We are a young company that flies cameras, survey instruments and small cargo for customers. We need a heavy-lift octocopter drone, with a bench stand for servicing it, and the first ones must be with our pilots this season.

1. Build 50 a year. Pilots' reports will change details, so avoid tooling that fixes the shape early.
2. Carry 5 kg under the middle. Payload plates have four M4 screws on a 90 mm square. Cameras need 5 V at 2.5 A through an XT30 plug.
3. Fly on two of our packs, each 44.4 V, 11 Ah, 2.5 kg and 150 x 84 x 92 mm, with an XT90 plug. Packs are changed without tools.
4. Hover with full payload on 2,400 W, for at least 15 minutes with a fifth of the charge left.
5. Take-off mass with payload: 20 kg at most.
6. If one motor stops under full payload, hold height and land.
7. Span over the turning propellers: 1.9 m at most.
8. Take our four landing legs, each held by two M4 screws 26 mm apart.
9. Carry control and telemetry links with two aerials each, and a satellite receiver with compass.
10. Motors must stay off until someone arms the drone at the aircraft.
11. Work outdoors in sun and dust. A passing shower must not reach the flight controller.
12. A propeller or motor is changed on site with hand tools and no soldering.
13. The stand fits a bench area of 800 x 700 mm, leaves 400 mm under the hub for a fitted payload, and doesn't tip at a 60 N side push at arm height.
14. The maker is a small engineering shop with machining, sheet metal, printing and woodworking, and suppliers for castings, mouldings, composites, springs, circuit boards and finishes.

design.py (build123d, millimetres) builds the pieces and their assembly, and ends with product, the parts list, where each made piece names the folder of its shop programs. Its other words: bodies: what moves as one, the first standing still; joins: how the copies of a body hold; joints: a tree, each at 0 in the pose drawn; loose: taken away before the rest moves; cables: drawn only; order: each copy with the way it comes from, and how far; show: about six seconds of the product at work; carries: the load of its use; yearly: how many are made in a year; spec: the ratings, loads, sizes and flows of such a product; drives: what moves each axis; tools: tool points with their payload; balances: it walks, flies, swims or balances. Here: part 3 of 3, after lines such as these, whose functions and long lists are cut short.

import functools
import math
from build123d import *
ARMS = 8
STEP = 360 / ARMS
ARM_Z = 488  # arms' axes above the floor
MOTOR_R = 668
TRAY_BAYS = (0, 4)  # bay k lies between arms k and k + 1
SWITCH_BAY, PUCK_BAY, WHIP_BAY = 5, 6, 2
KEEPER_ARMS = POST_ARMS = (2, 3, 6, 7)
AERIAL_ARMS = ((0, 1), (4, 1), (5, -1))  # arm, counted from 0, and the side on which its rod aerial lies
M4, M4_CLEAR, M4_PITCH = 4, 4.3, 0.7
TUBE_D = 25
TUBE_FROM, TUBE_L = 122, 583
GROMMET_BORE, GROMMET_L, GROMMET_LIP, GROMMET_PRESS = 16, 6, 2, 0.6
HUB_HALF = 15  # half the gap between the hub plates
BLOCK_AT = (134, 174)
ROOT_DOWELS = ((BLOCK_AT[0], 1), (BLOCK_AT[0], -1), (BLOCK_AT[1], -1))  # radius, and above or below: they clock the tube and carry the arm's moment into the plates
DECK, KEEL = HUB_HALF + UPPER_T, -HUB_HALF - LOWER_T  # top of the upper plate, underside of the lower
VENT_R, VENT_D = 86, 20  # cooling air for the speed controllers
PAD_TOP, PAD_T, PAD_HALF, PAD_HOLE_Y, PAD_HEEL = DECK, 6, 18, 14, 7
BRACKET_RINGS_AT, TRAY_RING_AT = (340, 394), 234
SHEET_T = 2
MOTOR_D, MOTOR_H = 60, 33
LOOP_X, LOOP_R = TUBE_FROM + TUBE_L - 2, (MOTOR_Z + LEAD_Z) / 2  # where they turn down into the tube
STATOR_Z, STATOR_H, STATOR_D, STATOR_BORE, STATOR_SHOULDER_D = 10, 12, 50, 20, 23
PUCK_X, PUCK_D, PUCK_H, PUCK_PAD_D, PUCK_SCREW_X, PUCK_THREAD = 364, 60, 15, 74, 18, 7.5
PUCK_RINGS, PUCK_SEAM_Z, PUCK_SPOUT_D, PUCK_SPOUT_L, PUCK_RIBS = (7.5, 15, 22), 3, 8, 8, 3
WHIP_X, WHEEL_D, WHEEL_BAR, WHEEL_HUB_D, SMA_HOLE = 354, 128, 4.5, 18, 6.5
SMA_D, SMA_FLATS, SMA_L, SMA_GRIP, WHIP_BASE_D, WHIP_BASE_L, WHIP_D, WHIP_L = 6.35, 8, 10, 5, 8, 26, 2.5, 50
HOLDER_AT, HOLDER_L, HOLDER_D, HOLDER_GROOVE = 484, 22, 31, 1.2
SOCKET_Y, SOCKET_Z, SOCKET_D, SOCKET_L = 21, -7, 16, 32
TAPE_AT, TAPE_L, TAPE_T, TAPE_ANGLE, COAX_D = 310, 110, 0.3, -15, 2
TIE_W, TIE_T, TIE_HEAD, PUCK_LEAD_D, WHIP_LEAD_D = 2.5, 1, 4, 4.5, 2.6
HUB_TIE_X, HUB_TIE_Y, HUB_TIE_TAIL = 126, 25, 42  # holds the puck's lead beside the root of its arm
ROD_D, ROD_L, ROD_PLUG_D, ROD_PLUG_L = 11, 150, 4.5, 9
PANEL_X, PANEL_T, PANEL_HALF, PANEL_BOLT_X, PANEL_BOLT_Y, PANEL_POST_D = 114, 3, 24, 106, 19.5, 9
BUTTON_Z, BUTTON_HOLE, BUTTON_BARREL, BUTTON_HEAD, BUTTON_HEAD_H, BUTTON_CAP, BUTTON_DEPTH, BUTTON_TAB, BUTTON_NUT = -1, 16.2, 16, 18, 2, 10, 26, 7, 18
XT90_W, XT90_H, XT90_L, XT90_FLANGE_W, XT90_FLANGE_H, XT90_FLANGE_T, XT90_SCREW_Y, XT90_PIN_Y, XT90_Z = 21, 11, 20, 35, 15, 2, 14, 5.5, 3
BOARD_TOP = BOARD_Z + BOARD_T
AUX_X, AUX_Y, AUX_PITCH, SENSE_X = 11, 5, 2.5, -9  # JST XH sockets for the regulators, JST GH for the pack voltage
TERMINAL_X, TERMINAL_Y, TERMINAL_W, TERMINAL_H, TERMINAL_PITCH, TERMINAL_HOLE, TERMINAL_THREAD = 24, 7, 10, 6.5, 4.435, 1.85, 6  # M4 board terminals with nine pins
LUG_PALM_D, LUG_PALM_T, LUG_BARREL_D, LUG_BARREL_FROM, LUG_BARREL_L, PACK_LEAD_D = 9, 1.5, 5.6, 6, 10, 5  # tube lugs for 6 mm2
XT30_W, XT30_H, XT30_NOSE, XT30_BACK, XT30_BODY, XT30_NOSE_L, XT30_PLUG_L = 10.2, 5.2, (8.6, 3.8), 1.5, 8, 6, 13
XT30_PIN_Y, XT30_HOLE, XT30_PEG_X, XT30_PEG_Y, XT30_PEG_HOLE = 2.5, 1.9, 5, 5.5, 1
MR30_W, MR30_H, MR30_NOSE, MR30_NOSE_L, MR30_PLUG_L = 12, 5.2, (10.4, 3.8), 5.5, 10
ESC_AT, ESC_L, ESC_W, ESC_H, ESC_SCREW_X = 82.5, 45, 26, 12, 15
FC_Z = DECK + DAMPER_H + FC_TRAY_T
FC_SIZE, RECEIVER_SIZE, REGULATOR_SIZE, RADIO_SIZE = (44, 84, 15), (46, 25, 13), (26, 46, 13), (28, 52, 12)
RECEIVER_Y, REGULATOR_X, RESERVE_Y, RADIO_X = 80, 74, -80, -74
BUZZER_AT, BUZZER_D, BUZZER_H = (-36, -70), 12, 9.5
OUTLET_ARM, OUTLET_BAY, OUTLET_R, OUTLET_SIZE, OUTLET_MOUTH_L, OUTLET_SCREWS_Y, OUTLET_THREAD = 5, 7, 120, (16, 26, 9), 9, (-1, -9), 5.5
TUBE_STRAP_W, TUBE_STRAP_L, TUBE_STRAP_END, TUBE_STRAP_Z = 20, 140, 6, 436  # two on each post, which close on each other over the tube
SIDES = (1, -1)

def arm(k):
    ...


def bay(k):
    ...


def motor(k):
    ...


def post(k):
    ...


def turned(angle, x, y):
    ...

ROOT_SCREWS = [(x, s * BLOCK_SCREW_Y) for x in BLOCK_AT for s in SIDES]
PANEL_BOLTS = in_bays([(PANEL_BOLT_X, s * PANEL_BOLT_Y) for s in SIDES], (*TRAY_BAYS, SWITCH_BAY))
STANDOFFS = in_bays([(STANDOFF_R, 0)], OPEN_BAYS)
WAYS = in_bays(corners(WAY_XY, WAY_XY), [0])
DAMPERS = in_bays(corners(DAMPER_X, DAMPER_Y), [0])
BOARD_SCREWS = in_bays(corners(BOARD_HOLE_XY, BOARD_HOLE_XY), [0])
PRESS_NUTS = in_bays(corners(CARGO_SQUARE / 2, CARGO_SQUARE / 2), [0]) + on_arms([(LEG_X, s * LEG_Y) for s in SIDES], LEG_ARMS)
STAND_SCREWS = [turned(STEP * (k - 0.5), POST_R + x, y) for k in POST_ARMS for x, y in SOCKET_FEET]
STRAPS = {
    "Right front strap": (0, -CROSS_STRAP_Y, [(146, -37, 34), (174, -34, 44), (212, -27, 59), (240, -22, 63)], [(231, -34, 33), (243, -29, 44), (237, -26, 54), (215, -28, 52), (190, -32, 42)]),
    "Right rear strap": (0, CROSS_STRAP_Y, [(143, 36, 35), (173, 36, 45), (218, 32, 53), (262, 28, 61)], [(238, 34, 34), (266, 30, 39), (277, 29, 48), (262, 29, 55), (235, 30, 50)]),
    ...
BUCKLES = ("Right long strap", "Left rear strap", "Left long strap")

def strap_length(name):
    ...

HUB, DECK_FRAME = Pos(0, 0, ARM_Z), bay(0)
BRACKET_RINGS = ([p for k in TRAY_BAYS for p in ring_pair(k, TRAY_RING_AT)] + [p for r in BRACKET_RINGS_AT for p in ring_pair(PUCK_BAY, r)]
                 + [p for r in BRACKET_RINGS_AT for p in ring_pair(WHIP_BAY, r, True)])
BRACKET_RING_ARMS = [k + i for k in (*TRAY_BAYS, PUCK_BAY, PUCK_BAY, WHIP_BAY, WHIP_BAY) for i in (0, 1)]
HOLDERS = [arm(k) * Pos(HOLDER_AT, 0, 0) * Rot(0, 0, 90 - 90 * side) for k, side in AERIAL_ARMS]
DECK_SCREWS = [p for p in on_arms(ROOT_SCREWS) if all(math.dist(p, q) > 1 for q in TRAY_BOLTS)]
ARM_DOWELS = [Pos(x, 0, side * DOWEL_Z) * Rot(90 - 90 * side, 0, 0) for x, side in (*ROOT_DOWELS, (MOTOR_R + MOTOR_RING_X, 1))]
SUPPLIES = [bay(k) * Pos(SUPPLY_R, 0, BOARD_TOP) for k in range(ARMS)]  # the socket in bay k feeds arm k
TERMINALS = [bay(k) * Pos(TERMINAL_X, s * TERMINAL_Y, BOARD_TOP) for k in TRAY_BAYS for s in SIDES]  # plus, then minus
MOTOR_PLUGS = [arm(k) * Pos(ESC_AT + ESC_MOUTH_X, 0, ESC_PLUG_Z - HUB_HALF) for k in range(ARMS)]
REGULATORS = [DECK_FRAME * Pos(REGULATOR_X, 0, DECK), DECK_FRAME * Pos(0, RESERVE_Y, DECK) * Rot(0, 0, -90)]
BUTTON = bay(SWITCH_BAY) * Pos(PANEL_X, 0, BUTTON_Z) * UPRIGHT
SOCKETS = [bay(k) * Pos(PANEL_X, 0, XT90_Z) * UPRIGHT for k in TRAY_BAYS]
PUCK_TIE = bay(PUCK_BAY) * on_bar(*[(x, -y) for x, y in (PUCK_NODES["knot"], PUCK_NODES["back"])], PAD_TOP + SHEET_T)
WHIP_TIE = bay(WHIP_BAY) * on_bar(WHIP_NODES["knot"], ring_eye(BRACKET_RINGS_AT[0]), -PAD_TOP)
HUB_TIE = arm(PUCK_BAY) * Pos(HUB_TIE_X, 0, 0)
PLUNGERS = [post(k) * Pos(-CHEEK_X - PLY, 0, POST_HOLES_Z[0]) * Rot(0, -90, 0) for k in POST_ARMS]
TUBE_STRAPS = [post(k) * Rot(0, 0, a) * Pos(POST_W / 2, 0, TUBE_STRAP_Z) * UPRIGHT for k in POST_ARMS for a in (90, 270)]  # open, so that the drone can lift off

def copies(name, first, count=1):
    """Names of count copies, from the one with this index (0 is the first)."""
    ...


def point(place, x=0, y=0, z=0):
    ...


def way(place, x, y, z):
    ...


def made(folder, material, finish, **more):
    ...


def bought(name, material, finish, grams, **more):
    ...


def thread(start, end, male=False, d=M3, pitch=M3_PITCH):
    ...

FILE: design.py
def screws(length, *names):
    return {name: {"bought": f"ISO7380 M3x{length}", "finish": "stainless steel"} for name in names}


def lead(d, finish, *stops):
    """A cable through stops (frame, point) or (frame, point, direction); between its ends it heads from the last stop to the next."""
    at = [Vector(point(stop[0], *stop[1])) for stop in stops]
    bisector = lambda i: ((at[i] - at[i - 1]).normalized() + (at[i + 1] - at[i]).normalized()).normalized()
    return {"d": d, "finish": finish, "through": [["airframe", list(at[i]), way(stop[0], *stop[2]) if len(stop) > 2 else [round(v, 4) for v in bisector(i)]] for i, stop in enumerate(stops)]}


OUT, IN, RISE, FALL, LEFT, RIGHT = (1, 0, 0), (-1, 0, 0), (0, 0, 1), (0, 0, -1), (0, 1, 0), (0, -1, 0)
TUBE_TO, ESC_TOP, PORT_Z, FC_X, FC_Y = TUBE_FROM + TUBE_L, ESC_H - HUB_HALF, FC_Z + 8, FC_SIZE[0] / 2, FC_SIZE[1] / 2
BLACK, RED = "black rubber", "#d8451c rubber"


def arm_cables(k):
    a, side = arm(k), 1 if k % 2 == 0 else -1  # side: away from the nearest cable way
    phases = [lead(2.8, BLACK, (MOTOR_PLUGS[k], (MR30_PLUG_L, y, 0), OUT), (a, (TUBE_FROM + GROMMET_L, y, 0), OUT), (a, (220, y, -6), OUT), (a, (TUBE_TO - 90, y, 5), OUT), (a, (LOOP_X, y, 0), OUT),
                   (a, (LOOP_X + LOOP_R, y, LOOP_R), RISE), (a, (LOOP_X, y, 2 * LOOP_R), IN), (a, (MOTOR_R + MOTOR_D / 2 + 1, y, 2 * LOOP_R), IN)) for y in (-2.9, 0, 2.9)]
    supply = [lead(2.8, colour, (SUPPLIES[k], (XT30_BODY + XT30_PLUG_L, y, XT30_H / 2), OUT), (SUPPLIES[k], (XT30_BODY + XT30_PLUG_L + 8, y, XT30_H / 2 - 1), (1, 0, -0.2)), (a, (ESC_AT - 5 + y, ESC_W / 2, -HUB_HALF + ESC_H / 2), RIGHT))
              for y, colour in ((-XT30_PIN_Y, RED), (XT30_PIN_Y, BLACK))]
    x, y = turned(STEP * (k - 0.5), 1, 0)
    sx, sy, steep = math.copysign(1, x), math.copysign(1, y), abs(y) > abs(x)
    hole, port = ((50, 59), 34) if steep else ((59, 49), 30)
    signal = lead(1.6, "white plastic", (a, (ESC_AT - 3, -side * 10.5, ESC_TOP), RISE), (DECK_FRAME, (sx * hole[0], sy * hole[1], DECK - 1)), (DECK_FRAME, (sx * 40, sy * (port + 4), PORT_Z - 2)), (DECK_FRAME, (sx * (FC_X - 1), sy * port, PORT_Z), (-sx, 0, 0)))
    return phases + supply + [signal]


def hub_cables():
    d, g, w, s = DECK_FRAME, bay(PUCK_BAY), bay(WHIP_BAY), bay(SWITCH_BAY)
    unit_z, puck_z, over_z = DECK + 8, PAD_TOP + SHEET_T + PUCK_H / 2, DECK + 5  # over_z: between the hatch's edging and the controller's tray
    cables = [lead(PACK_LEAD_D, RED if s > 0 else BLACK, (bay(k), (TERMINAL_X + LUG_BARREL_FROM + LUG_BARREL_L, s * TERMINAL_Y, BOARD_TOP + TERMINAL_H + LUG_BARREL_D / 2 + 0.2), OUT), (bay(k), (PANEL_X - XT90_L, s * XT90_PIN_Y, XT90_Z), OUT))
              for k in TRAY_BAYS for s in SIDES]
    for side, colour in zip(SIDES, (BLACK, RED)):
        x, y = AUX_X + side * AUX_PITCH / 2, -side * AUX_PITCH / 2
        cables += [lead(1.8, colour, (d, (x, AUX_Y, BOARD_TOP), RISE), (d, (x, AUX_Y + y, over_z - 10), RISE), (d, (x + 10, AUX_Y + y, over_z), OUT), (REGULATORS[0], (-REGULATOR_SIZE[0] / 2, y, over_z - DECK), OUT)),
                   lead(1.8, colour, (d, (x, -AUX_Y, BOARD_TOP), RISE), (d, (x, -AUX_Y, over_z - 10), RISE), (d, (x, -AUX_Y - 10, over_z), RIGHT), (REGULATORS[1], (-REGULATOR_SIZE[0] / 2, -y, over_z - DECK), OUT))]
    cables += [
        lead(2, BLACK, (d, (SENSE_X, 0, BOARD_TOP), RISE), (d, (SENSE_X, 0, over_z - 10), RISE), (d, (SENSE_X - 10, 0, over_z), IN), (d, (-42, 0, over_z), IN), (d, (-50, 0, 31), RISE), (d, (-42, 0, PORT_Z), OUT), (d, (1 - FC_X, 0, PORT_Z), OUT)),
        lead(2.4, RED, (REGULATORS[0], (1 - REGULATOR_SIZE[0] / 2, 10, 8), IN), (d, (FC_X - 1, 6, PORT_Z), IN)),
        lead(2.4, RED, (REGULATORS[1], (1 - REGULATOR_SIZE[0] / 2, 7, 8), IN), (d, (5, -56, 32)), (d, (4, 1 - FC_Y, PORT_Z), LEFT)),
        lead(2.4, BLACK, (d, (RADIO_X + RADIO_SIZE[0] / 2 - 1, 10, unit_z), OUT), (d, (1 - FC_X, 7, PORT_Z), OUT)),
        lead(2.4, BLACK, (d, (0, RECEIVER_Y - RECEIVER_SIZE[1] / 2 + 1, unit_z), RIGHT), (d, (0, 57, 32.5)), (d, (0, FC_Y - 1, PORT_Z), RIGHT)),
        *[lead(1.2, colour, (d, (BUZZER_AT[0] + x, BUZZER_AT[1] + BUZZER_D / 2 - 0.1, unit_z - 2), LEFT), (d, (x - 34, -55 - x, 32)), (d, (x - 22, -52 - x, PORT_Z)), (d, (x - 14, 1 - FC_Y, PORT_Z), LEFT)) for x, colour in ((1, RED), (-1, BLACK))],
        lead(2.4, BLACK, (s, (PANEL_X - BUTTON_DEPTH - BUTTON_TAB, 0, BUTTON_Z), IN), (s, (71, 0, 9), RISE), (s, (69, -1.5, 24), RISE), (d, (-48, -41, PORT_Z + 2)), (d, (-34, -26, PORT_Z + 3)), (d, (1 - FC_X, -24, PORT_Z), OUT)),
        lead(PUCK_LEAD_D, "#3a3a3a rubber", (g, (PUCK_X, -PUCK_D / 2 - PUCK_SPOUT_L, puck_z), RIGHT), (g, (355, -60, puck_z - 2)), (PUCK_TIE, (0, 0, PUCK_LEAD_D / 2), OUT), (g, (308, -70, puck_z - 5)), (g, (276, -76, 16)), (g, (210, -58, 6)),
             (HUB_TIE, (0, HUB_TIE_Y, 0), IN), (g, (100, -21, 8)), (d, (-47, -73, 8)), (d, (-58, -57, 17)), (d, (-56, -32, 35)), (d, (-36, -19, PORT_Z)), (d, (1 - FC_X, -18, PORT_Z), OUT)),
        lead(WHIP_LEAD_D, "copper", (w, (WHIP_X, 16, 6.5 - PAD_TOP), LEFT), (w, (348, 64, -13)), (WHIP_TIE, (0, 0, WHIP_LEAD_D / 2), OUT), (w, (312, 104, -11)), (arm(WHIP_BAY + 1), (280, -17, -8), IN), (arm(WHIP_BAY + 1), (232, -24, 6), IN), (arm(WHIP_BAY + 1), (200, -25, 6), IN),
             (arm(WHIP_BAY + 1), (130, -25, 4), IN), (d, (-36, 84, 8)), (d, (-54, 67, 8)), (d, (-57, 60, 19)), (d, (-44, 70, 30)), (d, (-RECEIVER_SIZE[0] / 2, RECEIVER_Y - 4, unit_z), OUT)),
    ]
    outlet = lambda x: (arm(OUTLET_ARM), (OUTLET_R + x, OUTLET_SIZE[1] / 2, KEEL - OUTLET_SIZE[2] / 2), RIGHT)
    down = lambda x: [(d, (REGULATOR_X + x, -REGULATOR_SIZE[1] / 2, unit_z), RIGHT), (d, (66 + x, -44, 26)), (d, (60 + x, -56, 15)), (bay(OUTLET_BAY), (VENT_R, x, KEEL), FALL), (arm(7), (104 + x, 14, -29))]
    cables += [lead(2.4, RED, *down(2), (g, (119, 12, -20)), (g, (114, -14, -20)), (s, (116, 10, -29)), (s, (122, -16, -25)), outlet(3)),
               lead(2.4, "#e8702a rubber", *down(-2), (g, (104, 0, -24)), (s, (104, 32, -25)), (s, (106, 9, -47)), (s, (106, -12, -65)), (s, (106, -27, -58)), (s, (112, -17, -34)), outlet(-3))]
    ends = ([(d, (74, 37, 9)), (d, (62, 52, 12)), (d, (55, 62, 23)), (d, (44, 76, 26)), (d, (RECEIVER_SIZE[0] / 2, RECEIVER_Y, unit_z), IN)],
            [(d, (-74, 44, 9)), (d, (-61, 57, 14)), (d, (-66, 53, 27)), (d, (RADIO_X, RADIO_SIZE[1] / 2, unit_z), RIGHT)],
            [(d, (-74, -46, 7)), (d, (-63, -56, 14)), (d, (-68, -52, 27)), (d, (RADIO_X, -RADIO_SIZE[1] / 2, unit_z), LEFT)])
    for (k, side), end in zip(AERIAL_ARMS, ends):
        a, (y, z) = arm(k), turned(TAPE_ANGLE, (TUBE_D + COAX_D) / 2, 0)
        taped = [(a, (TAPE_AT + s * TAPE_L / 2, side * y, z), IN) for s in SIDES]
        cables.append(lead(COAX_D, BLACK, (a, (HOLDER_AT - SOCKET_L / 2 - ROD_PLUG_L, side * SOCKET_Y, SOCKET_Z), IN), *taped, (a, (TRAY_RING_AT, side * 17, -3), IN), (a, (185, side * 24, 0), IN),
                           (a, (130, side * 24, 4), IN), (a, (116, side * 15, 8)), (a, (100, side * 8, 9)), *end))
    return cables


def put(names, place, direction, travel):
    return {"put": names, "from": way(place, *direction), "travel": travel}


def from_above(names, travel=30):
    return put(names, HUB, RISE, travel)


def from_below(names, travel=30):
    return put(names, HUB, FALL, travel)


def plugged(name, k, place):
    """A plug is lowered in front of its socket and pushed home."""
    return {"put": copies(name, k), "path": [[8 * v for v in way(place, *OUT)], [0, 0, 30]]}


def socket_steps(i, k):
    p, cheeks, sides = post(k), copies("Socket cheek", 2 * i, 2), copies("Socket side", 2 * i, 2)
    steps = [{"put": cheeks[:1]}, put(sides, p, IN, 30), put(cheeks[1:], p, IN, 30), put(copies("Side screw", 8 * i, 4), p, LEFT, 30), put(copies("Side screw", 8 * i + 4, 4), p, RIGHT, 30)]
    return [{"group": f"socket {i + 1}", "steps": steps}, from_above([f"@socket {i + 1}"])]


def arm_steps(k):
    """Builds rotor, motor, power unit and arm, each aside, and screws the arm onto the lower plate."""
    a, n = arm(k), k + 1
    one = lambda name: copies(name, k)
    bearing = lambda i: copies("Bearing outer ring", 2 * k + i) + copies("Bearing inner ring", 2 * k + i)
    dowels = copies("Arm dowel", len(ARM_DOWELS) * k, len(ARM_DOWELS))
    # Bell, magnets and shaft are balanced as one to G2.5, with putty inside the skirt below and above the magnets
    rotor_steps = [{"put": one("Motor bell")}, from_below(one("Magnet ring")), from_above(one("Motor shaft"), 45), from_below(one("Wave washer"))]
    motor_steps = [{"put": one("Motor base")}, from_below(bearing(0)), from_above(bearing(1)), from_above(one("Stator core") + one("Stator winding")),
                   {"group": f"rotor {n}", "steps": rotor_steps}, from_above([f"@rotor {n}"]), from_below(one("Shaft washer"), 10), from_below(one("Shaft circlip"), 10)]
    unit_steps = [{"put": copies("Motor ring", 2 * k)}, from_above(dowels[3:], 15), from_above(one("Motor plate")), from_below(copies("Motor ring", 2 * k + 1)), from_above(copies("Plate screw, thread lock", 4 * k, 4)),
                  {"group": f"motor {n}", "steps": motor_steps}, from_above([f"@motor {n}"]), from_below(copies("Motor screw, thread lock", 4 * k, 4))]
    steps = [{"put": one("Arm tube")}, put(copies("Root block", 2 * k + 1), a, IN, 70), put(copies("Root block", 2 * k), a, IN, 30), from_above(dowels[:1], 15), from_below(dowels[1:3], 15), put(one("Grommet"), a, IN, 15)]
    steps += [put(copies("Bracket ring", i), a, OUT, 495) for i, on in enumerate(BRACKET_RING_ARMS) if on == k]
    for i, (on, _) in enumerate(AERIAL_ARMS):
        if on == k:
            steps += [put(copies("Aerial holder", i), a, OUT, 255), put(copies("Holder screw", 2 * i, 2), HOLDERS[i], RIGHT, 20), put(copies("Holder locknut", 2 * i, 2), HOLDERS[i], LEFT, 10),
                      put(copies("Rod aerial", i), a, OUT, 50), put(copies("Rod aerial plug", i), a, IN, 15), {"put": copies("Aerial tape", i), "in_place": "wound"}]
    steps += [{"group": f"power unit {n}", "steps": unit_steps}, put([f"@power unit {n}"], a, OUT, 80), put(copies("Pinch screw, thread lock", 2 * k, 2), a, LEFT, 15),
              {"put": one("Lead sleeve"), "in_place": "threaded"}]
    return [{"group": f"arm {n}", "steps": steps}, from_above([f"@arm {n}"], 60), from_below(copies("Root screw, thread lock", len(ROOT_SCREWS) * k, len(ROOT_SCREWS))), plugged("Motor plug", k, a)]

def aircraft_steps():
    every = lambda name, count: copies(name, 0, count)
    posts, bolts, below = len(STANDOFFS), len(PANEL_BOLTS), ARMS * len(ROOT_SCREWS)
    steps = [{"put": ["Lower hub plate-1"]}, from_above(every("Press nut", len(PRESS_NUTS))), from_below(every("Board standoff", 4)), from_below(["Vent grommet-1"], 15),
             from_below(["Camera outlet-1"]), from_above(every("Outlet screw, thread lock", 2)), from_above(every("Speed controller", ARMS)), from_below(every("Controller screw, thread lock", 2 * ARMS)),
             from_above(every("Hub standoff", posts)), from_below(every("Standoff screw, thread lock", posts)),
             {"group": "board", "steps": [{"put": ["Distribution board-1"]}, from_above(every("Supply socket", ARMS) + every("Pack terminal", 4) + every("Branch fuse", ARMS))]}, from_above(["@board"]), from_above(every("Board screw, thread lock", 4)),
             *[plugged("Supply plug", k, bay(k)) for k in range(ARMS)],
             {"group": "switch", "steps": [{"put": ["Switch panel-1"]}, put(["Arming button-1", "Arming button cap-1"], BUTTON, RISE, 40), put(["Arming button nut, thread lock-1"], BUTTON, FALL, 35)]}, from_above(["@switch"], 40)]
    for i, p in enumerate(SOCKETS):
        steps += [{"group": f"inlet {i + 1}", "steps": [{"put": copies("Socket panel", i)}, put(copies("Battery socket", i), p, RISE, 30), put(copies("Socket screw", 2 * i, 2), p, RISE, 15)]}, from_above([f"@inlet {i + 1}"], 40)]
    steps += [from_above(every("Pack lug", 4)), from_above(every("Terminal screw, thread lock", 4)), from_above(every("Terminal cap", 4))] + [step for k in range(ARMS) for step in arm_steps(k)]
    steps += [from_above(["Upper hub plate-1"]), from_above(copies("Root screw, thread lock", below, len(DECK_SCREWS)) + every("Hub bolt", bolts) + copies("Standoff screw, thread lock", posts, posts), 50),
              from_below(every("Hub locknut", bolts)), from_above(every("Deck grommet", len(WAYS)) + ["Hatch edging-1"], 15), from_above(every("Tray spacer", 8)), from_above(every("Battery tray", 2)),
              from_above(every("Tray bolt, thread lock", 4) + every("Tray screw, thread lock", 4)),
              {"group": "controller", "steps": [{"put": ["Controller tray-1"]}, from_below(every("Damper", 4)), from_above(["Flight controller-1"])]}, from_above(["@controller"]),
              from_above(["Control receiver-1", *every("Regulator", 2), "Telemetry radio-1", "Buzzer-1"]),
              from_above(["Puck bracket-1"]), from_above(every("Bracket screw, thread lock", 4)), from_above(["Satellite receiver-1"]), from_below(every("Puck screw, nylon patch", 2)),
              from_below(["Whip bracket-1"]), from_below(copies("Bracket screw, thread lock", 4, 4)), from_above(["Whip jack-1"]), from_below(["Whip jack nut, thread lock-1"]), from_below(["Whip aerial-1"]),
              *[put(copies("Pinch screw, thread lock", 2 * ARMS + i), p, OUT, 15) for i, p in enumerate(BRACKET_RINGS)],  # only now, when trays and brackets have set the rings' places
              {"put": ["Puck cable tie-1", "Whip cable tie-1", "Hub cable tie-1"], "in_place": "tied"},
              from_above(["Dome gasket-1"]), from_above(["Dome-1"], 70)]
    steps += [put(copies("Dome keeper", i), arm(k), OUT, 12) for i, k in enumerate(KEEPER_ARMS)] + [from_above(every("Keeper screw, nylon patch", 8))]
    steps += [{"put": [f"{name}-1"], "in_place": "threaded"} for name in STRAPS]
    return steps + [from_above(every("Propeller CW", 4) + every("Propeller CCW", 4)), from_above(every("Clamp disc", ARMS)), from_above(every("Disc screw, thread lock", 2 * ARMS))]


def rotor_copies(k):
    return ([f"{name}-{k + 1}" for name in ("Motor bell", "Magnet ring", "Motor shaft", "Wave washer", "Shaft washer", "Shaft circlip", "Clamp disc")] + copies("Propeller CCW" if k % 2 else "Propeller CW", k // 2)
            + copies("Bearing inner ring", 2 * k, 2) + copies("Disc screw, thread lock", 2 * k, 2))


def arm_joins(k):
    n, tube = k + 1, f"Arm tube-{k + 1}"
    blocks, rings = copies("Root block", 2 * k, 2), copies("Motor ring", 2 * k, 2)
    grips = rings + [f"Bracket ring-{i + 1}" for i, on in enumerate(BRACKET_RING_ARMS) if on == k] + [f"Aerial holder-{i + 1}" for i, (on, _) in enumerate(AERIAL_ARMS) if on == k]
    seats = [blocks[BLOCK_AT.index(x)] for x, _ in ROOT_DOWELS] + rings[:1]
    return ([[grip, tube, "clamp"] for grip in grips] + [[block, tube, "glue"] for block in blocks] + [[dowel, seat, "press"] for dowel, seat in zip(copies("Arm dowel", len(seats) * k, len(seats)), seats)]
            + [[f"Grommet-{n}", tube, "press"], [f"Stator core-{n}", f"Motor base-{n}", "glue"], [f"Magnet ring-{n}", f"Motor bell-{n}", "glue"], [f"Lead sleeve-{n}", f"Stator winding-{n}", "press"],
               [f"Motor shaft-{n}", f"Motor bell-{n}", "press"], [f"Shaft circlip-{n}", f"Motor shaft-{n}", "snap"], [f"Motor plug-{n}", f"Speed controller-{n}", "press"],
               [f"Supply plug-{n}", f"Supply socket-{n}", "press"], [f"Supply socket-{n}", "Distribution board-1", "solder"], [f"Branch fuse-{n}", "Distribution board-1", "solder"]]
            + [[ring, f"Motor base-{n}", "glue"] for ring in copies("Bearing outer ring", 2 * k, 2)])


def spin(turns):
    return {f"rotor {k + 1}": 360 * turns for k in range(ARMS)}


ALUMINIUM = "aluminium 6061-T6"
CARBON, GRAPHITE, PALE, ANODISED, FILM = "#34373a plastic", "#34373a anodised", "#ebe7da anodised", "#1b1b1d anodised", "#2e231e plastic"  # FILM: the phenolic face that the plywood is sold with
STATOR = "frameless brushless outrunner stator 50 x 12, 24 slots, 170 KV, 44.4 V 21 A"
SMA = {"d": SMA_D, "pitch": 0.706}  # 1/4-36 UNS
PIECES = {
    "Stand board": made("stand_board", "plywood", "#43292a plastic"),
    "Socket cheek": made("socket_cheek", "plywood", FILM),
    "Socket side": made("socket_side", "plywood", FILM),
    "Stand post": made("stand_post", "plywood", FILM),
    "Lower hub plate": made("lower_hub_plate", ALUMINIUM, ANODISED),
    "Upper hub plate": made("upper_hub_plate", "aluminium 7075-T6", "#cfcfca anodised"),
    "Root block": made("root_block", ALUMINIUM, PALE),
    "Motor ring": made("motor_ring", ALUMINIUM, PALE),
    "Bracket ring": made("bracket_ring", ALUMINIUM, PALE),
    "Motor plate": made("motor_plate", ALUMINIUM, GRAPHITE),
    "Motor base": made("motor_base", ALUMINIUM, ANODISED),
    "Motor bell": made("motor_bell", ALUMINIUM, ANODISED),
    "Motor shaft": made("motor_shaft", "stainless steel 420", "stainless steel"),
    "Clamp disc": made("clamp_disc", ALUMINIUM, ANODISED),
    "Dome": made("dome", "ASA", "#25282b plastic"),
    "Dome gasket": made("dome_gasket", "foam", "#e6bd2e foam"),
    "Dome keeper": made("dome_keeper", "PA12", "#8f8d88 plastic"),
    "Battery tray": made("battery_tray", ALUMINIUM, GRAPHITE),
    "Puck bracket": made("puck_bracket", ALUMINIUM, "#4b4f52 anodised"),
    "Whip bracket": made("whip_bracket", ALUMINIUM, GRAPHITE),
    "Controller tray": made("controller_tray", ALUMINIUM, GRAPHITE),
    "Aerial holder": made("aerial_holder", "PA12", "black plastic"),
    "Switch panel": made("switch_panel", "PA12", "black plastic"),
    "Socket panel": made("socket_panel", "PA12", "black plastic"),
    "Distribution board": made("distribution_board", "FR4", "green"),
    "Terminal cap": made("terminal_cap", "PA12", "black plastic"),
    "Arm tube": bought("carbon fibre tube 25 x 21 x 583, cut and drilled to order", "carbon fibre", CARBON, 130),
    "Grommet": bought("open grommet for a 21 bore", "rubber EPDM", BLACK, 1.7),
    "Deck grommet": bought("open grommet for a 30 hole in 3 sheet, bore 24", "rubber EPDM", BLACK, 2.8),
    "Vent grommet": bought("open grommet for a 20 hole in 2 sheet, bore 14", "rubber EPDM", BLACK, 1.6),
    "Hatch edging": bought("U edging strip for 3 sheet, 325 long", "rubber EPDM", BLACK, 3.8),
    "Lead sleeve": bought("heat-shrink sleeve 12 to 4, 50 long", "LDPE", "#4a4a48 plastic", 0.5, flexible=True),
    "Aerial tape": bought("self-adhesive PVC tape 19 wide, wound", "PVC", "#3b3d3e plastic", 3.5, flexible=True),
    "Puck cable tie": bought("cable tie 2.5 x 100, weatherproof", "PA6", "#3a3a3a plastic", 0.1, flexible=True),
    "Whip cable tie": bought("cable tie 2.5 x 60, weatherproof", "PA6", "black plastic", 0.1, flexible=True),
    "Hub cable tie": bought("cable tie 2.5 x 160", "PA6", "white plastic", 0.4, flexible=True),
    "Stator core": bought(STATOR, "electrical steel M270-35A", "steel", 84),
    "Stator winding": bought(STATOR, "copper", "copper", 42),
    "Magnet ring": bought("frameless brushless outrunner rotor ring 57.6 x 13, 28 magnets", "steel", "nickel", 48),
    "Bearing outer ring": {"bought": "BEARING 696"},
    "Bearing inner ring": {"bought": "BEARING 696"},
    "Wave washer": bought("wave spring washer 6.1 x 8.8 x 0.15, free height 0.35, 15 N at 0.2", "spring steel", "blackened spring steel", 0.04, flexible=True),
    "Shaft washer": bought("brass shim washer 6 x 8.8 x 0.5, from a set of 0.4 to 1 in steps of 0.05", "brass", "brass", 0.14),
    "Shaft circlip": bought("shaft circlip DIN 471 6 x 0.7, groove 5.7 x 0.8", "spring steel", "blackened spring steel", 0.143, flexible=True),
    "Propeller CW": bought("carbon propeller 19 x 6.4 inch, clockwise", "carbon fibre", "#7c7f7e plastic", 35),
    "Propeller CCW": bought("carbon propeller 19 x 6.4 inch, anticlockwise", "carbon fibre", "#7c7f7e plastic", 35),
    **{name: bought(f"hook-and-loop battery strap, webbing 25 x 1.5 x {strap_length(name)}" + ", with loop buckle" * (name in BUCKLES), "fabric",
                    "#6d6444 fabric" if name in ("Left front strap", "Left long strap") else "#9a886c fabric", round(strap_length(name) / 40) + 3 * (name in BUCKLES)) for name in STRAPS},
    "Satellite receiver": bought("satellite receiver and compass puck, 5 V 0.5 W", "ASA", "#6b6862 plastic", 48, threads=[thread((s * PUCK_SCREW_X, 0, 0), (s * PUCK_SCREW_X, 0, PUCK_THREAD)) for s in SIDES]),
    "Whip jack": bought("SMA elbow bulkhead jack", "brass", "gold", 6, threads=[thread((0, 0, 0), (0, 0, -SMA_L), True, **SMA)]),
    "Whip jack nut, thread lock": bought("SMA jack nut 1/4-36", "brass", "gold", 0.4, threads=[thread((0, 0, 0), (0, 0, 2), **SMA)]),
    "Whip aerial": bought("SMA whip aerial for the control link", "TPE", "black plastic", 7, threads=[thread((0, 0, 0), (0, 0, -6), **SMA)]),
    "Rod aerial": bought("SMA rod aerial 11 x 150", "TPE", "#262626 plastic", 14, threads=[thread((0, 0, 0), (0, 0, SMA_GRIP + 1), **SMA)]),
    "Rod aerial plug": bought("SMA crimp jack", "brass", "gold", 2.5, threads=[thread((0, 0, 0), (0, 0, SMA_GRIP), True, **SMA)]),
    "Arming button": bought("panel push button 16 mm, momentary, flush, 3 A, lit 5 V", "stainless steel 304", "stainless steel", 13.7, threads=[thread((0, 0, 0), (0, 0, -15), True, BUTTON_BARREL, 1)]),
    "Arming button cap": bought("panel push button 16 mm, momentary, flush, 3 A, lit 5 V", "brass", "brass", 2.3),
    "Arming button nut, thread lock": bought("panel nut M16 x 1", "brass", "nickel", 2.4, threads=[thread((0, 0, 0), (0, 0, 3), False, BUTTON_BARREL, 1)]),
    "Battery socket": bought("XT90 panel connector, 90 A", "PA6", "#d9a91c plastic", 14),
    "Supply socket": bought("XT30 socket for a board, lying, 15 A, 30 A peak", "PA6", "#d9a91c plastic", 1.3),
    "Supply plug": bought("XT30 cable plug, 15 A, 30 A peak", "PA6", "#d9a91c plastic", 1.1),
    "Branch fuse": bought("surface-mount board fuse 10.1 x 3.1, 30 A, for at least 60 V DC", "brass", "tin", 0.4),
    "Motor plug": bought("MR30 cable plug, three poles, 15 A, 30 A peak", "PA6", "#d9a91c plastic", 1.5),
    "Pack terminal": bought("M4 board terminal 10 x 10, tinned brass, 85 A", "brass", "tin", 5, threads=[thread((0, 0, TERMINAL_H), (0, 0, TERMINAL_H - TERMINAL_THREAD), d=M4, pitch=M4_PITCH)]),
    "Pack lug": bought("bare ring terminal 6 mm2, M4", "copper", "tin", 2.4),
    "Speed controller": bought("brushless speed controller 12S 40 A, settable motor current limit, sensorless, MR30 motor socket", "aluminium", ANODISED, 48, threads=[thread((s * ESC_SCREW_X, 0, 0), (s * ESC_SCREW_X, 0, 6)) for s in SIDES]),
    "Flight controller": bought("flight controller with gyroscopes, accelerometers, barometer and two supply inputs, 5 V 2.5 W", "aluminium", "#d9d9d6 plastic", 50),
    "Control receiver": bought("radio control receiver, two aerials, 5 V 0.5 W", "ABS", "black plastic", 17),
    "Regulator": bought("step-down regulator module 100 V to two outputs of 5 V 3 A, each current-limited", "aluminium", "#2c4f8a paint", 34),
    "Telemetry radio": bought("telemetry radio, two aerials, 5 V 2 W", "ABS", "#55585c plastic", 24),
    "Camera outlet": bought("XT30 socket in a housing with two M3 inserts, 15 A", "PA6", "white plastic", 5, threads=[thread((0, y, 0), (0, y, OUTLET_THREAD)) for y in OUTLET_SCREWS_Y]),
    "Buzzer": bought("piezo buzzer 12 mm, 5 V 0.1 W", "ABS", "black plastic", 1.5),
    "Damper": bought("hollow silicone damping ball 12 x 10, for 6 holes in 3 sheet, 0.7 N/mm", "silicone", BLACK, 0.9),
    "Hub standoff": bought("aluminium round spacer M3 x 30, threaded, outside 6", "aluminium", "aluminium", 1.8, threads=[thread((0, 0, 0), (0, 0, 2 * HUB_HALF))]),
    "Board standoff": {"bought": "STANDOFF M3x10", "finish": "stainless steel"},
    "Press nut": {"bought": "CLINCH M4", "finish": "stainless steel"},
    "Arm dowel": {"bought": "ISO2338 3x6", "finish": "stainless steel"},
    "Tray spacer": bought("aluminium round spacer M3 x 3, plain, outside 6", "aluminium", "aluminium", 0.16),
    "Plunger body": bought("index plunger with flange, pin 12 x 23", "steel", "zinc steel", 22),
    "Plunger pin": bought("index plunger with flange, pin 12 x 23", "stainless steel 304", "stainless steel", 41),
    "Plunger knob": bought("index plunger with flange, pin 12 x 23", "PA6", "black plastic", 3.4),
    **screws(6, "Controller screw, thread lock", "Board screw, thread lock", "Outlet screw, thread lock"),
    **screws(8, "Standoff screw, thread lock", "Plate screw, thread lock", "Motor screw, thread lock", "Bracket screw, thread lock", "Keeper screw, nylon patch", "Puck screw, nylon patch"),
    **screws(10, "Root screw, thread lock", "Pinch screw, thread lock"),
    **screws(12, "Disc screw, thread lock"),
    **screws(16, "Holder screw"),
    "Hub bolt": {"bought": "ISO4762 M3x40", "finish": "stainless steel"},
    "Tray bolt, thread lock": {"bought": "ISO10642 M3x16", "finish": "stainless steel"},
    "Tray screw, thread lock": {"bought": "ISO10642 M3x12", "finish": "stainless steel"},
    "Terminal screw, thread lock": {"bought": "ISO7380 M4x6", "finish": "stainless steel"},
    "Hub locknut": {"bought": "ISO10511 M3", "finish": "stainless steel"},
    "Holder locknut": {"bought": "ISO10511 M3", "finish": "stainless steel"},
    "Socket screw": {"bought": "TAPPING 2.9x9.5", "finish": "stainless steel"},
    "Side screw": {"bought": "WOOD 3x25"},
    "Floor screw": {"bought": "WOOD 3x35"},
    "Plunger screw": {"bought": "WOOD 3x12"},
    "Tube strap": bought(f"hook-and-loop strap {TUBE_STRAP_W} x 1.5 x {TUBE_STRAP_L}, hooks on one side and loops on the other, with countersunk eyelet", "fabric", "#9a886c fabric", 3),
    "Strap screw": {"bought": "WOOD 3x25"},
}


def named_in(steps):
    return [name for step in steps for name in (named_in(step["steps"]) if "group" in step else step["put"]) if not name.startswith("@")]


STAND_STEPS = ([{"put": ["Stand board-1"]}] + [step for i, k in enumerate(POST_ARMS) for step in socket_steps(i, k)] + [from_below(copies("Floor screw", 0, len(STAND_SCREWS)), 40), from_above(copies("Stand post", 0, 4), 170)]
               + [put(names, p, RISE, 35) for i, p in enumerate(PLUNGERS) for names in ([f"Plunger {part}-{i + 1}" for part in ("body", "pin", "knob")], copies("Plunger screw", 2 * i, 2))]
               + [put(copies(name, i), p, RISE, 30) for i, p in enumerate(TUBE_STRAPS) for name in ("Tube strap", "Strap screw")])
AIRCRAFT_STEPS = aircraft_steps()
ROTORS = {f"rotor {k + 1}": rotor_copies(k) for k in range(ARMS)}

product = {
    "name": "Heavy-lift octocopter drone",
    "yearly": 50,
    "pieces": PIECES,
    "bodies": {"stand": named_in(STAND_STEPS), "airframe": [name for name in named_in(AIRCRAFT_STEPS) if not any(name in r for r in ROTORS.values())], **ROTORS},
    "joins": [join for k in range(ARMS) for join in arm_joins(k)]
    + [[f"Rod aerial-{i + 1}", f"Aerial holder-{i + 1}", "press"] for i in range(len(AERIAL_ARMS))]
    + [[f"Aerial tape-{i + 1}", f"Arm tube-{k + 1}", "glue"] for i, (k, _) in enumerate(AERIAL_ARMS)] + [[f"{name} cable tie-1", f"{name} bracket-1", "tie"] for name in ("Puck", "Whip")]
    + [["Hub cable tie-1", f"Arm tube-{PUCK_BAY + 1}", "tie"]]
    + [[grommet, "Upper hub plate-1", "snap"] for grommet in copies("Deck grommet", 0, len(WAYS)) + ["Hatch edging-1"]] + [["Vent grommet-1", "Lower hub plate-1", "snap"], ["Dome gasket-1", "Upper hub plate-1", "glue"]]
    + [[damper, plate, "snap"] for damper in copies("Damper", 0, len(DAMPERS)) for plate in ("Upper hub plate-1", "Controller tray-1")]
    + [[part, "Lower hub plate-1", "press"] for part in copies("Press nut", 0, len(PRESS_NUTS)) + copies("Board standoff", 0, len(BOARD_SCREWS))]
    + [[terminal, "Distribution board-1", "solder"] for terminal in copies("Pack terminal", 0, len(TERMINALS))]
    + [[f"Terminal cap-{i + 1}", f"Pack terminal-{i + 1}", "press"] for i in range(len(TERMINALS))]
    + [[f"{name}-1", f"Battery tray-{TRAY_BAYS.index(rows[0]) + 1}", "tie"] for name, rows in STRAPS.items() if rows[1] is not None]
    # These units stick on double-sided foam tape, which isn't drawn
    + [["Flight controller-1", "Controller tray-1", "glue"]]
    + [[unit, "Upper hub plate-1", "glue"] for unit in ("Control receiver-1", "Regulator-1", "Regulator-2", "Telemetry radio-1", "Buzzer-1")],
    "joints": [{"name": "take-off", "type": "slide", "on": "stand", "moves": "airframe", "at": [0, 0, ARM_Z], "axis": [0, 0, 1], "range": [0, 300], "loose": True}]
    + [{"name": name, "type": "hinge", "on": "airframe", "moves": name, "at": point(motor(k), z=STATOR_Z), "axis": [0, 0, 1 if k % 2 else -1]} for k, name in enumerate(ROTORS)],
    "drives": [{"joint": name, "by": [f"Stator core-{k + 1}", f"Magnet ring-{k + 1}"], "rated": 0.7, "peak": 1.1, "speed": 5680 * 6} for k, name in enumerate(ROTORS)],
    "tools": [{"on": "Lower hub plate-1", "at": [0, 0, ARM_Z + KEEL], "payload_kg": 5}],
    "balances": True,
    "carries": [{"on": [f"Battery tray-{i + 1}"], "newtons": 25} for i in range(len(TRAY_BAYS))] + [{"on": ["Lower hub plate-1"], "newtons": 50}],
    # Supply rails
    #   44.4 V (50.4 V full), 51 A in a loaded hover, 168 A at peak: two 12S 11 Ah packs of 2.5 kg with their own protection, in parallel. They are strapped on the trays for a flight, and are off here.
    #     Each plugs into an XT90 socket (90 A) with an anti-spark plug; two 6 mm2 leads run from each socket to M4 terminals (85 A) on the distribution board. Pulling the packs isolates everything.
    #   44.4 V, 6 A in a hover and 21 A at peak, eight times, each fused at 30 A: board to speed controller (40 A, set to hold its motor to 21 A), two 1.5 mm2 leads with an XT30 plug.
    #     The board is lacquered after soldering, with its sockets and terminals masked.
    #   44.4 V, twice, each fused at 2 A: board to regulators 1 and 2 (100 V; the board's diode clamps at 87 V), two 0.5 mm2 leads with a JST XH plug.
    #   5 V, 3 A, twice: each regulator to its own input of the flight controller, which runs on either, and feeds receiver, radio, satellite puck, buzzer and the button's lamp through their own cables.
    #   5 V, 3 A: the second output of regulator 1 to the camera outlet, two 0.75 mm2 leads, so that a short there leaves the flight controller running.
    # Motors 1 to 8: each has its own speed controller, and three 1.5 mm2 phase leads inside its tube, with an MR30 plug. They have no brake and no encoder: the controller reads the windings' voltage.
    # Flight controller: outputs 1 to 8 to the speed controllers (signal and ground); pack voltage from the board's divider; serial ports to receiver, radio and puck; buzzer output;
    #   safety input from the arming button, without which all eight outputs stay off, as they do for 10 s after its press and until the throttle is at zero. The pilot's stop switch cuts them by radio.
    # Aerials, with the arms counted from 1 like the motors: the whip, which hangs clear of the carbon tubes, and the rod on arm 1 go to the receiver; the rods on arms 5 and 6 go to the radio.
    # The cores of each signal cable, and of the flight controller's supplies, are drawn as one sleeve; their small plugs and the regulators' are left out
    "cables": [cable for k in range(ARMS) for cable in arm_cables(k)] + hub_cables(),
    # The cables are laid as their units and plugs go in, and have no steps of their own
    "order": STAND_STEPS + [{"group": "aircraft", "steps": AIRCRAFT_STEPS}, from_above(["@aircraft"], 220)],
    "show": [{"move": spin(2), "seconds": 1.2}, {"move": {**spin(8), "take-off": 200}, "seconds": 2, "steady": True}, {"move": spin(11), "seconds": 1, "steady": True},
             {"move": {**spin(14), "take-off": 300}, "seconds": 1, "steady": True}, {"move": spin(17), "seconds": 1, "steady": True}],
    # The mass is an estimate: 7 kg of aircraft with its cables but without packs or landing legs, and 5 kg of stand. The watts are those of a loaded hover without the legs.
    "spec": {"grams": 12000, "volts": 44.4, "watts": 2250, "rpm": 5680, "use": "outdoor",
             "loads": [{"on": "Motor bell-1", "newtons": 42, "way": [0, 0, 1], "at": point(motor(0), z=MOTOR_H)}]},  # one rotor's full thrust
}
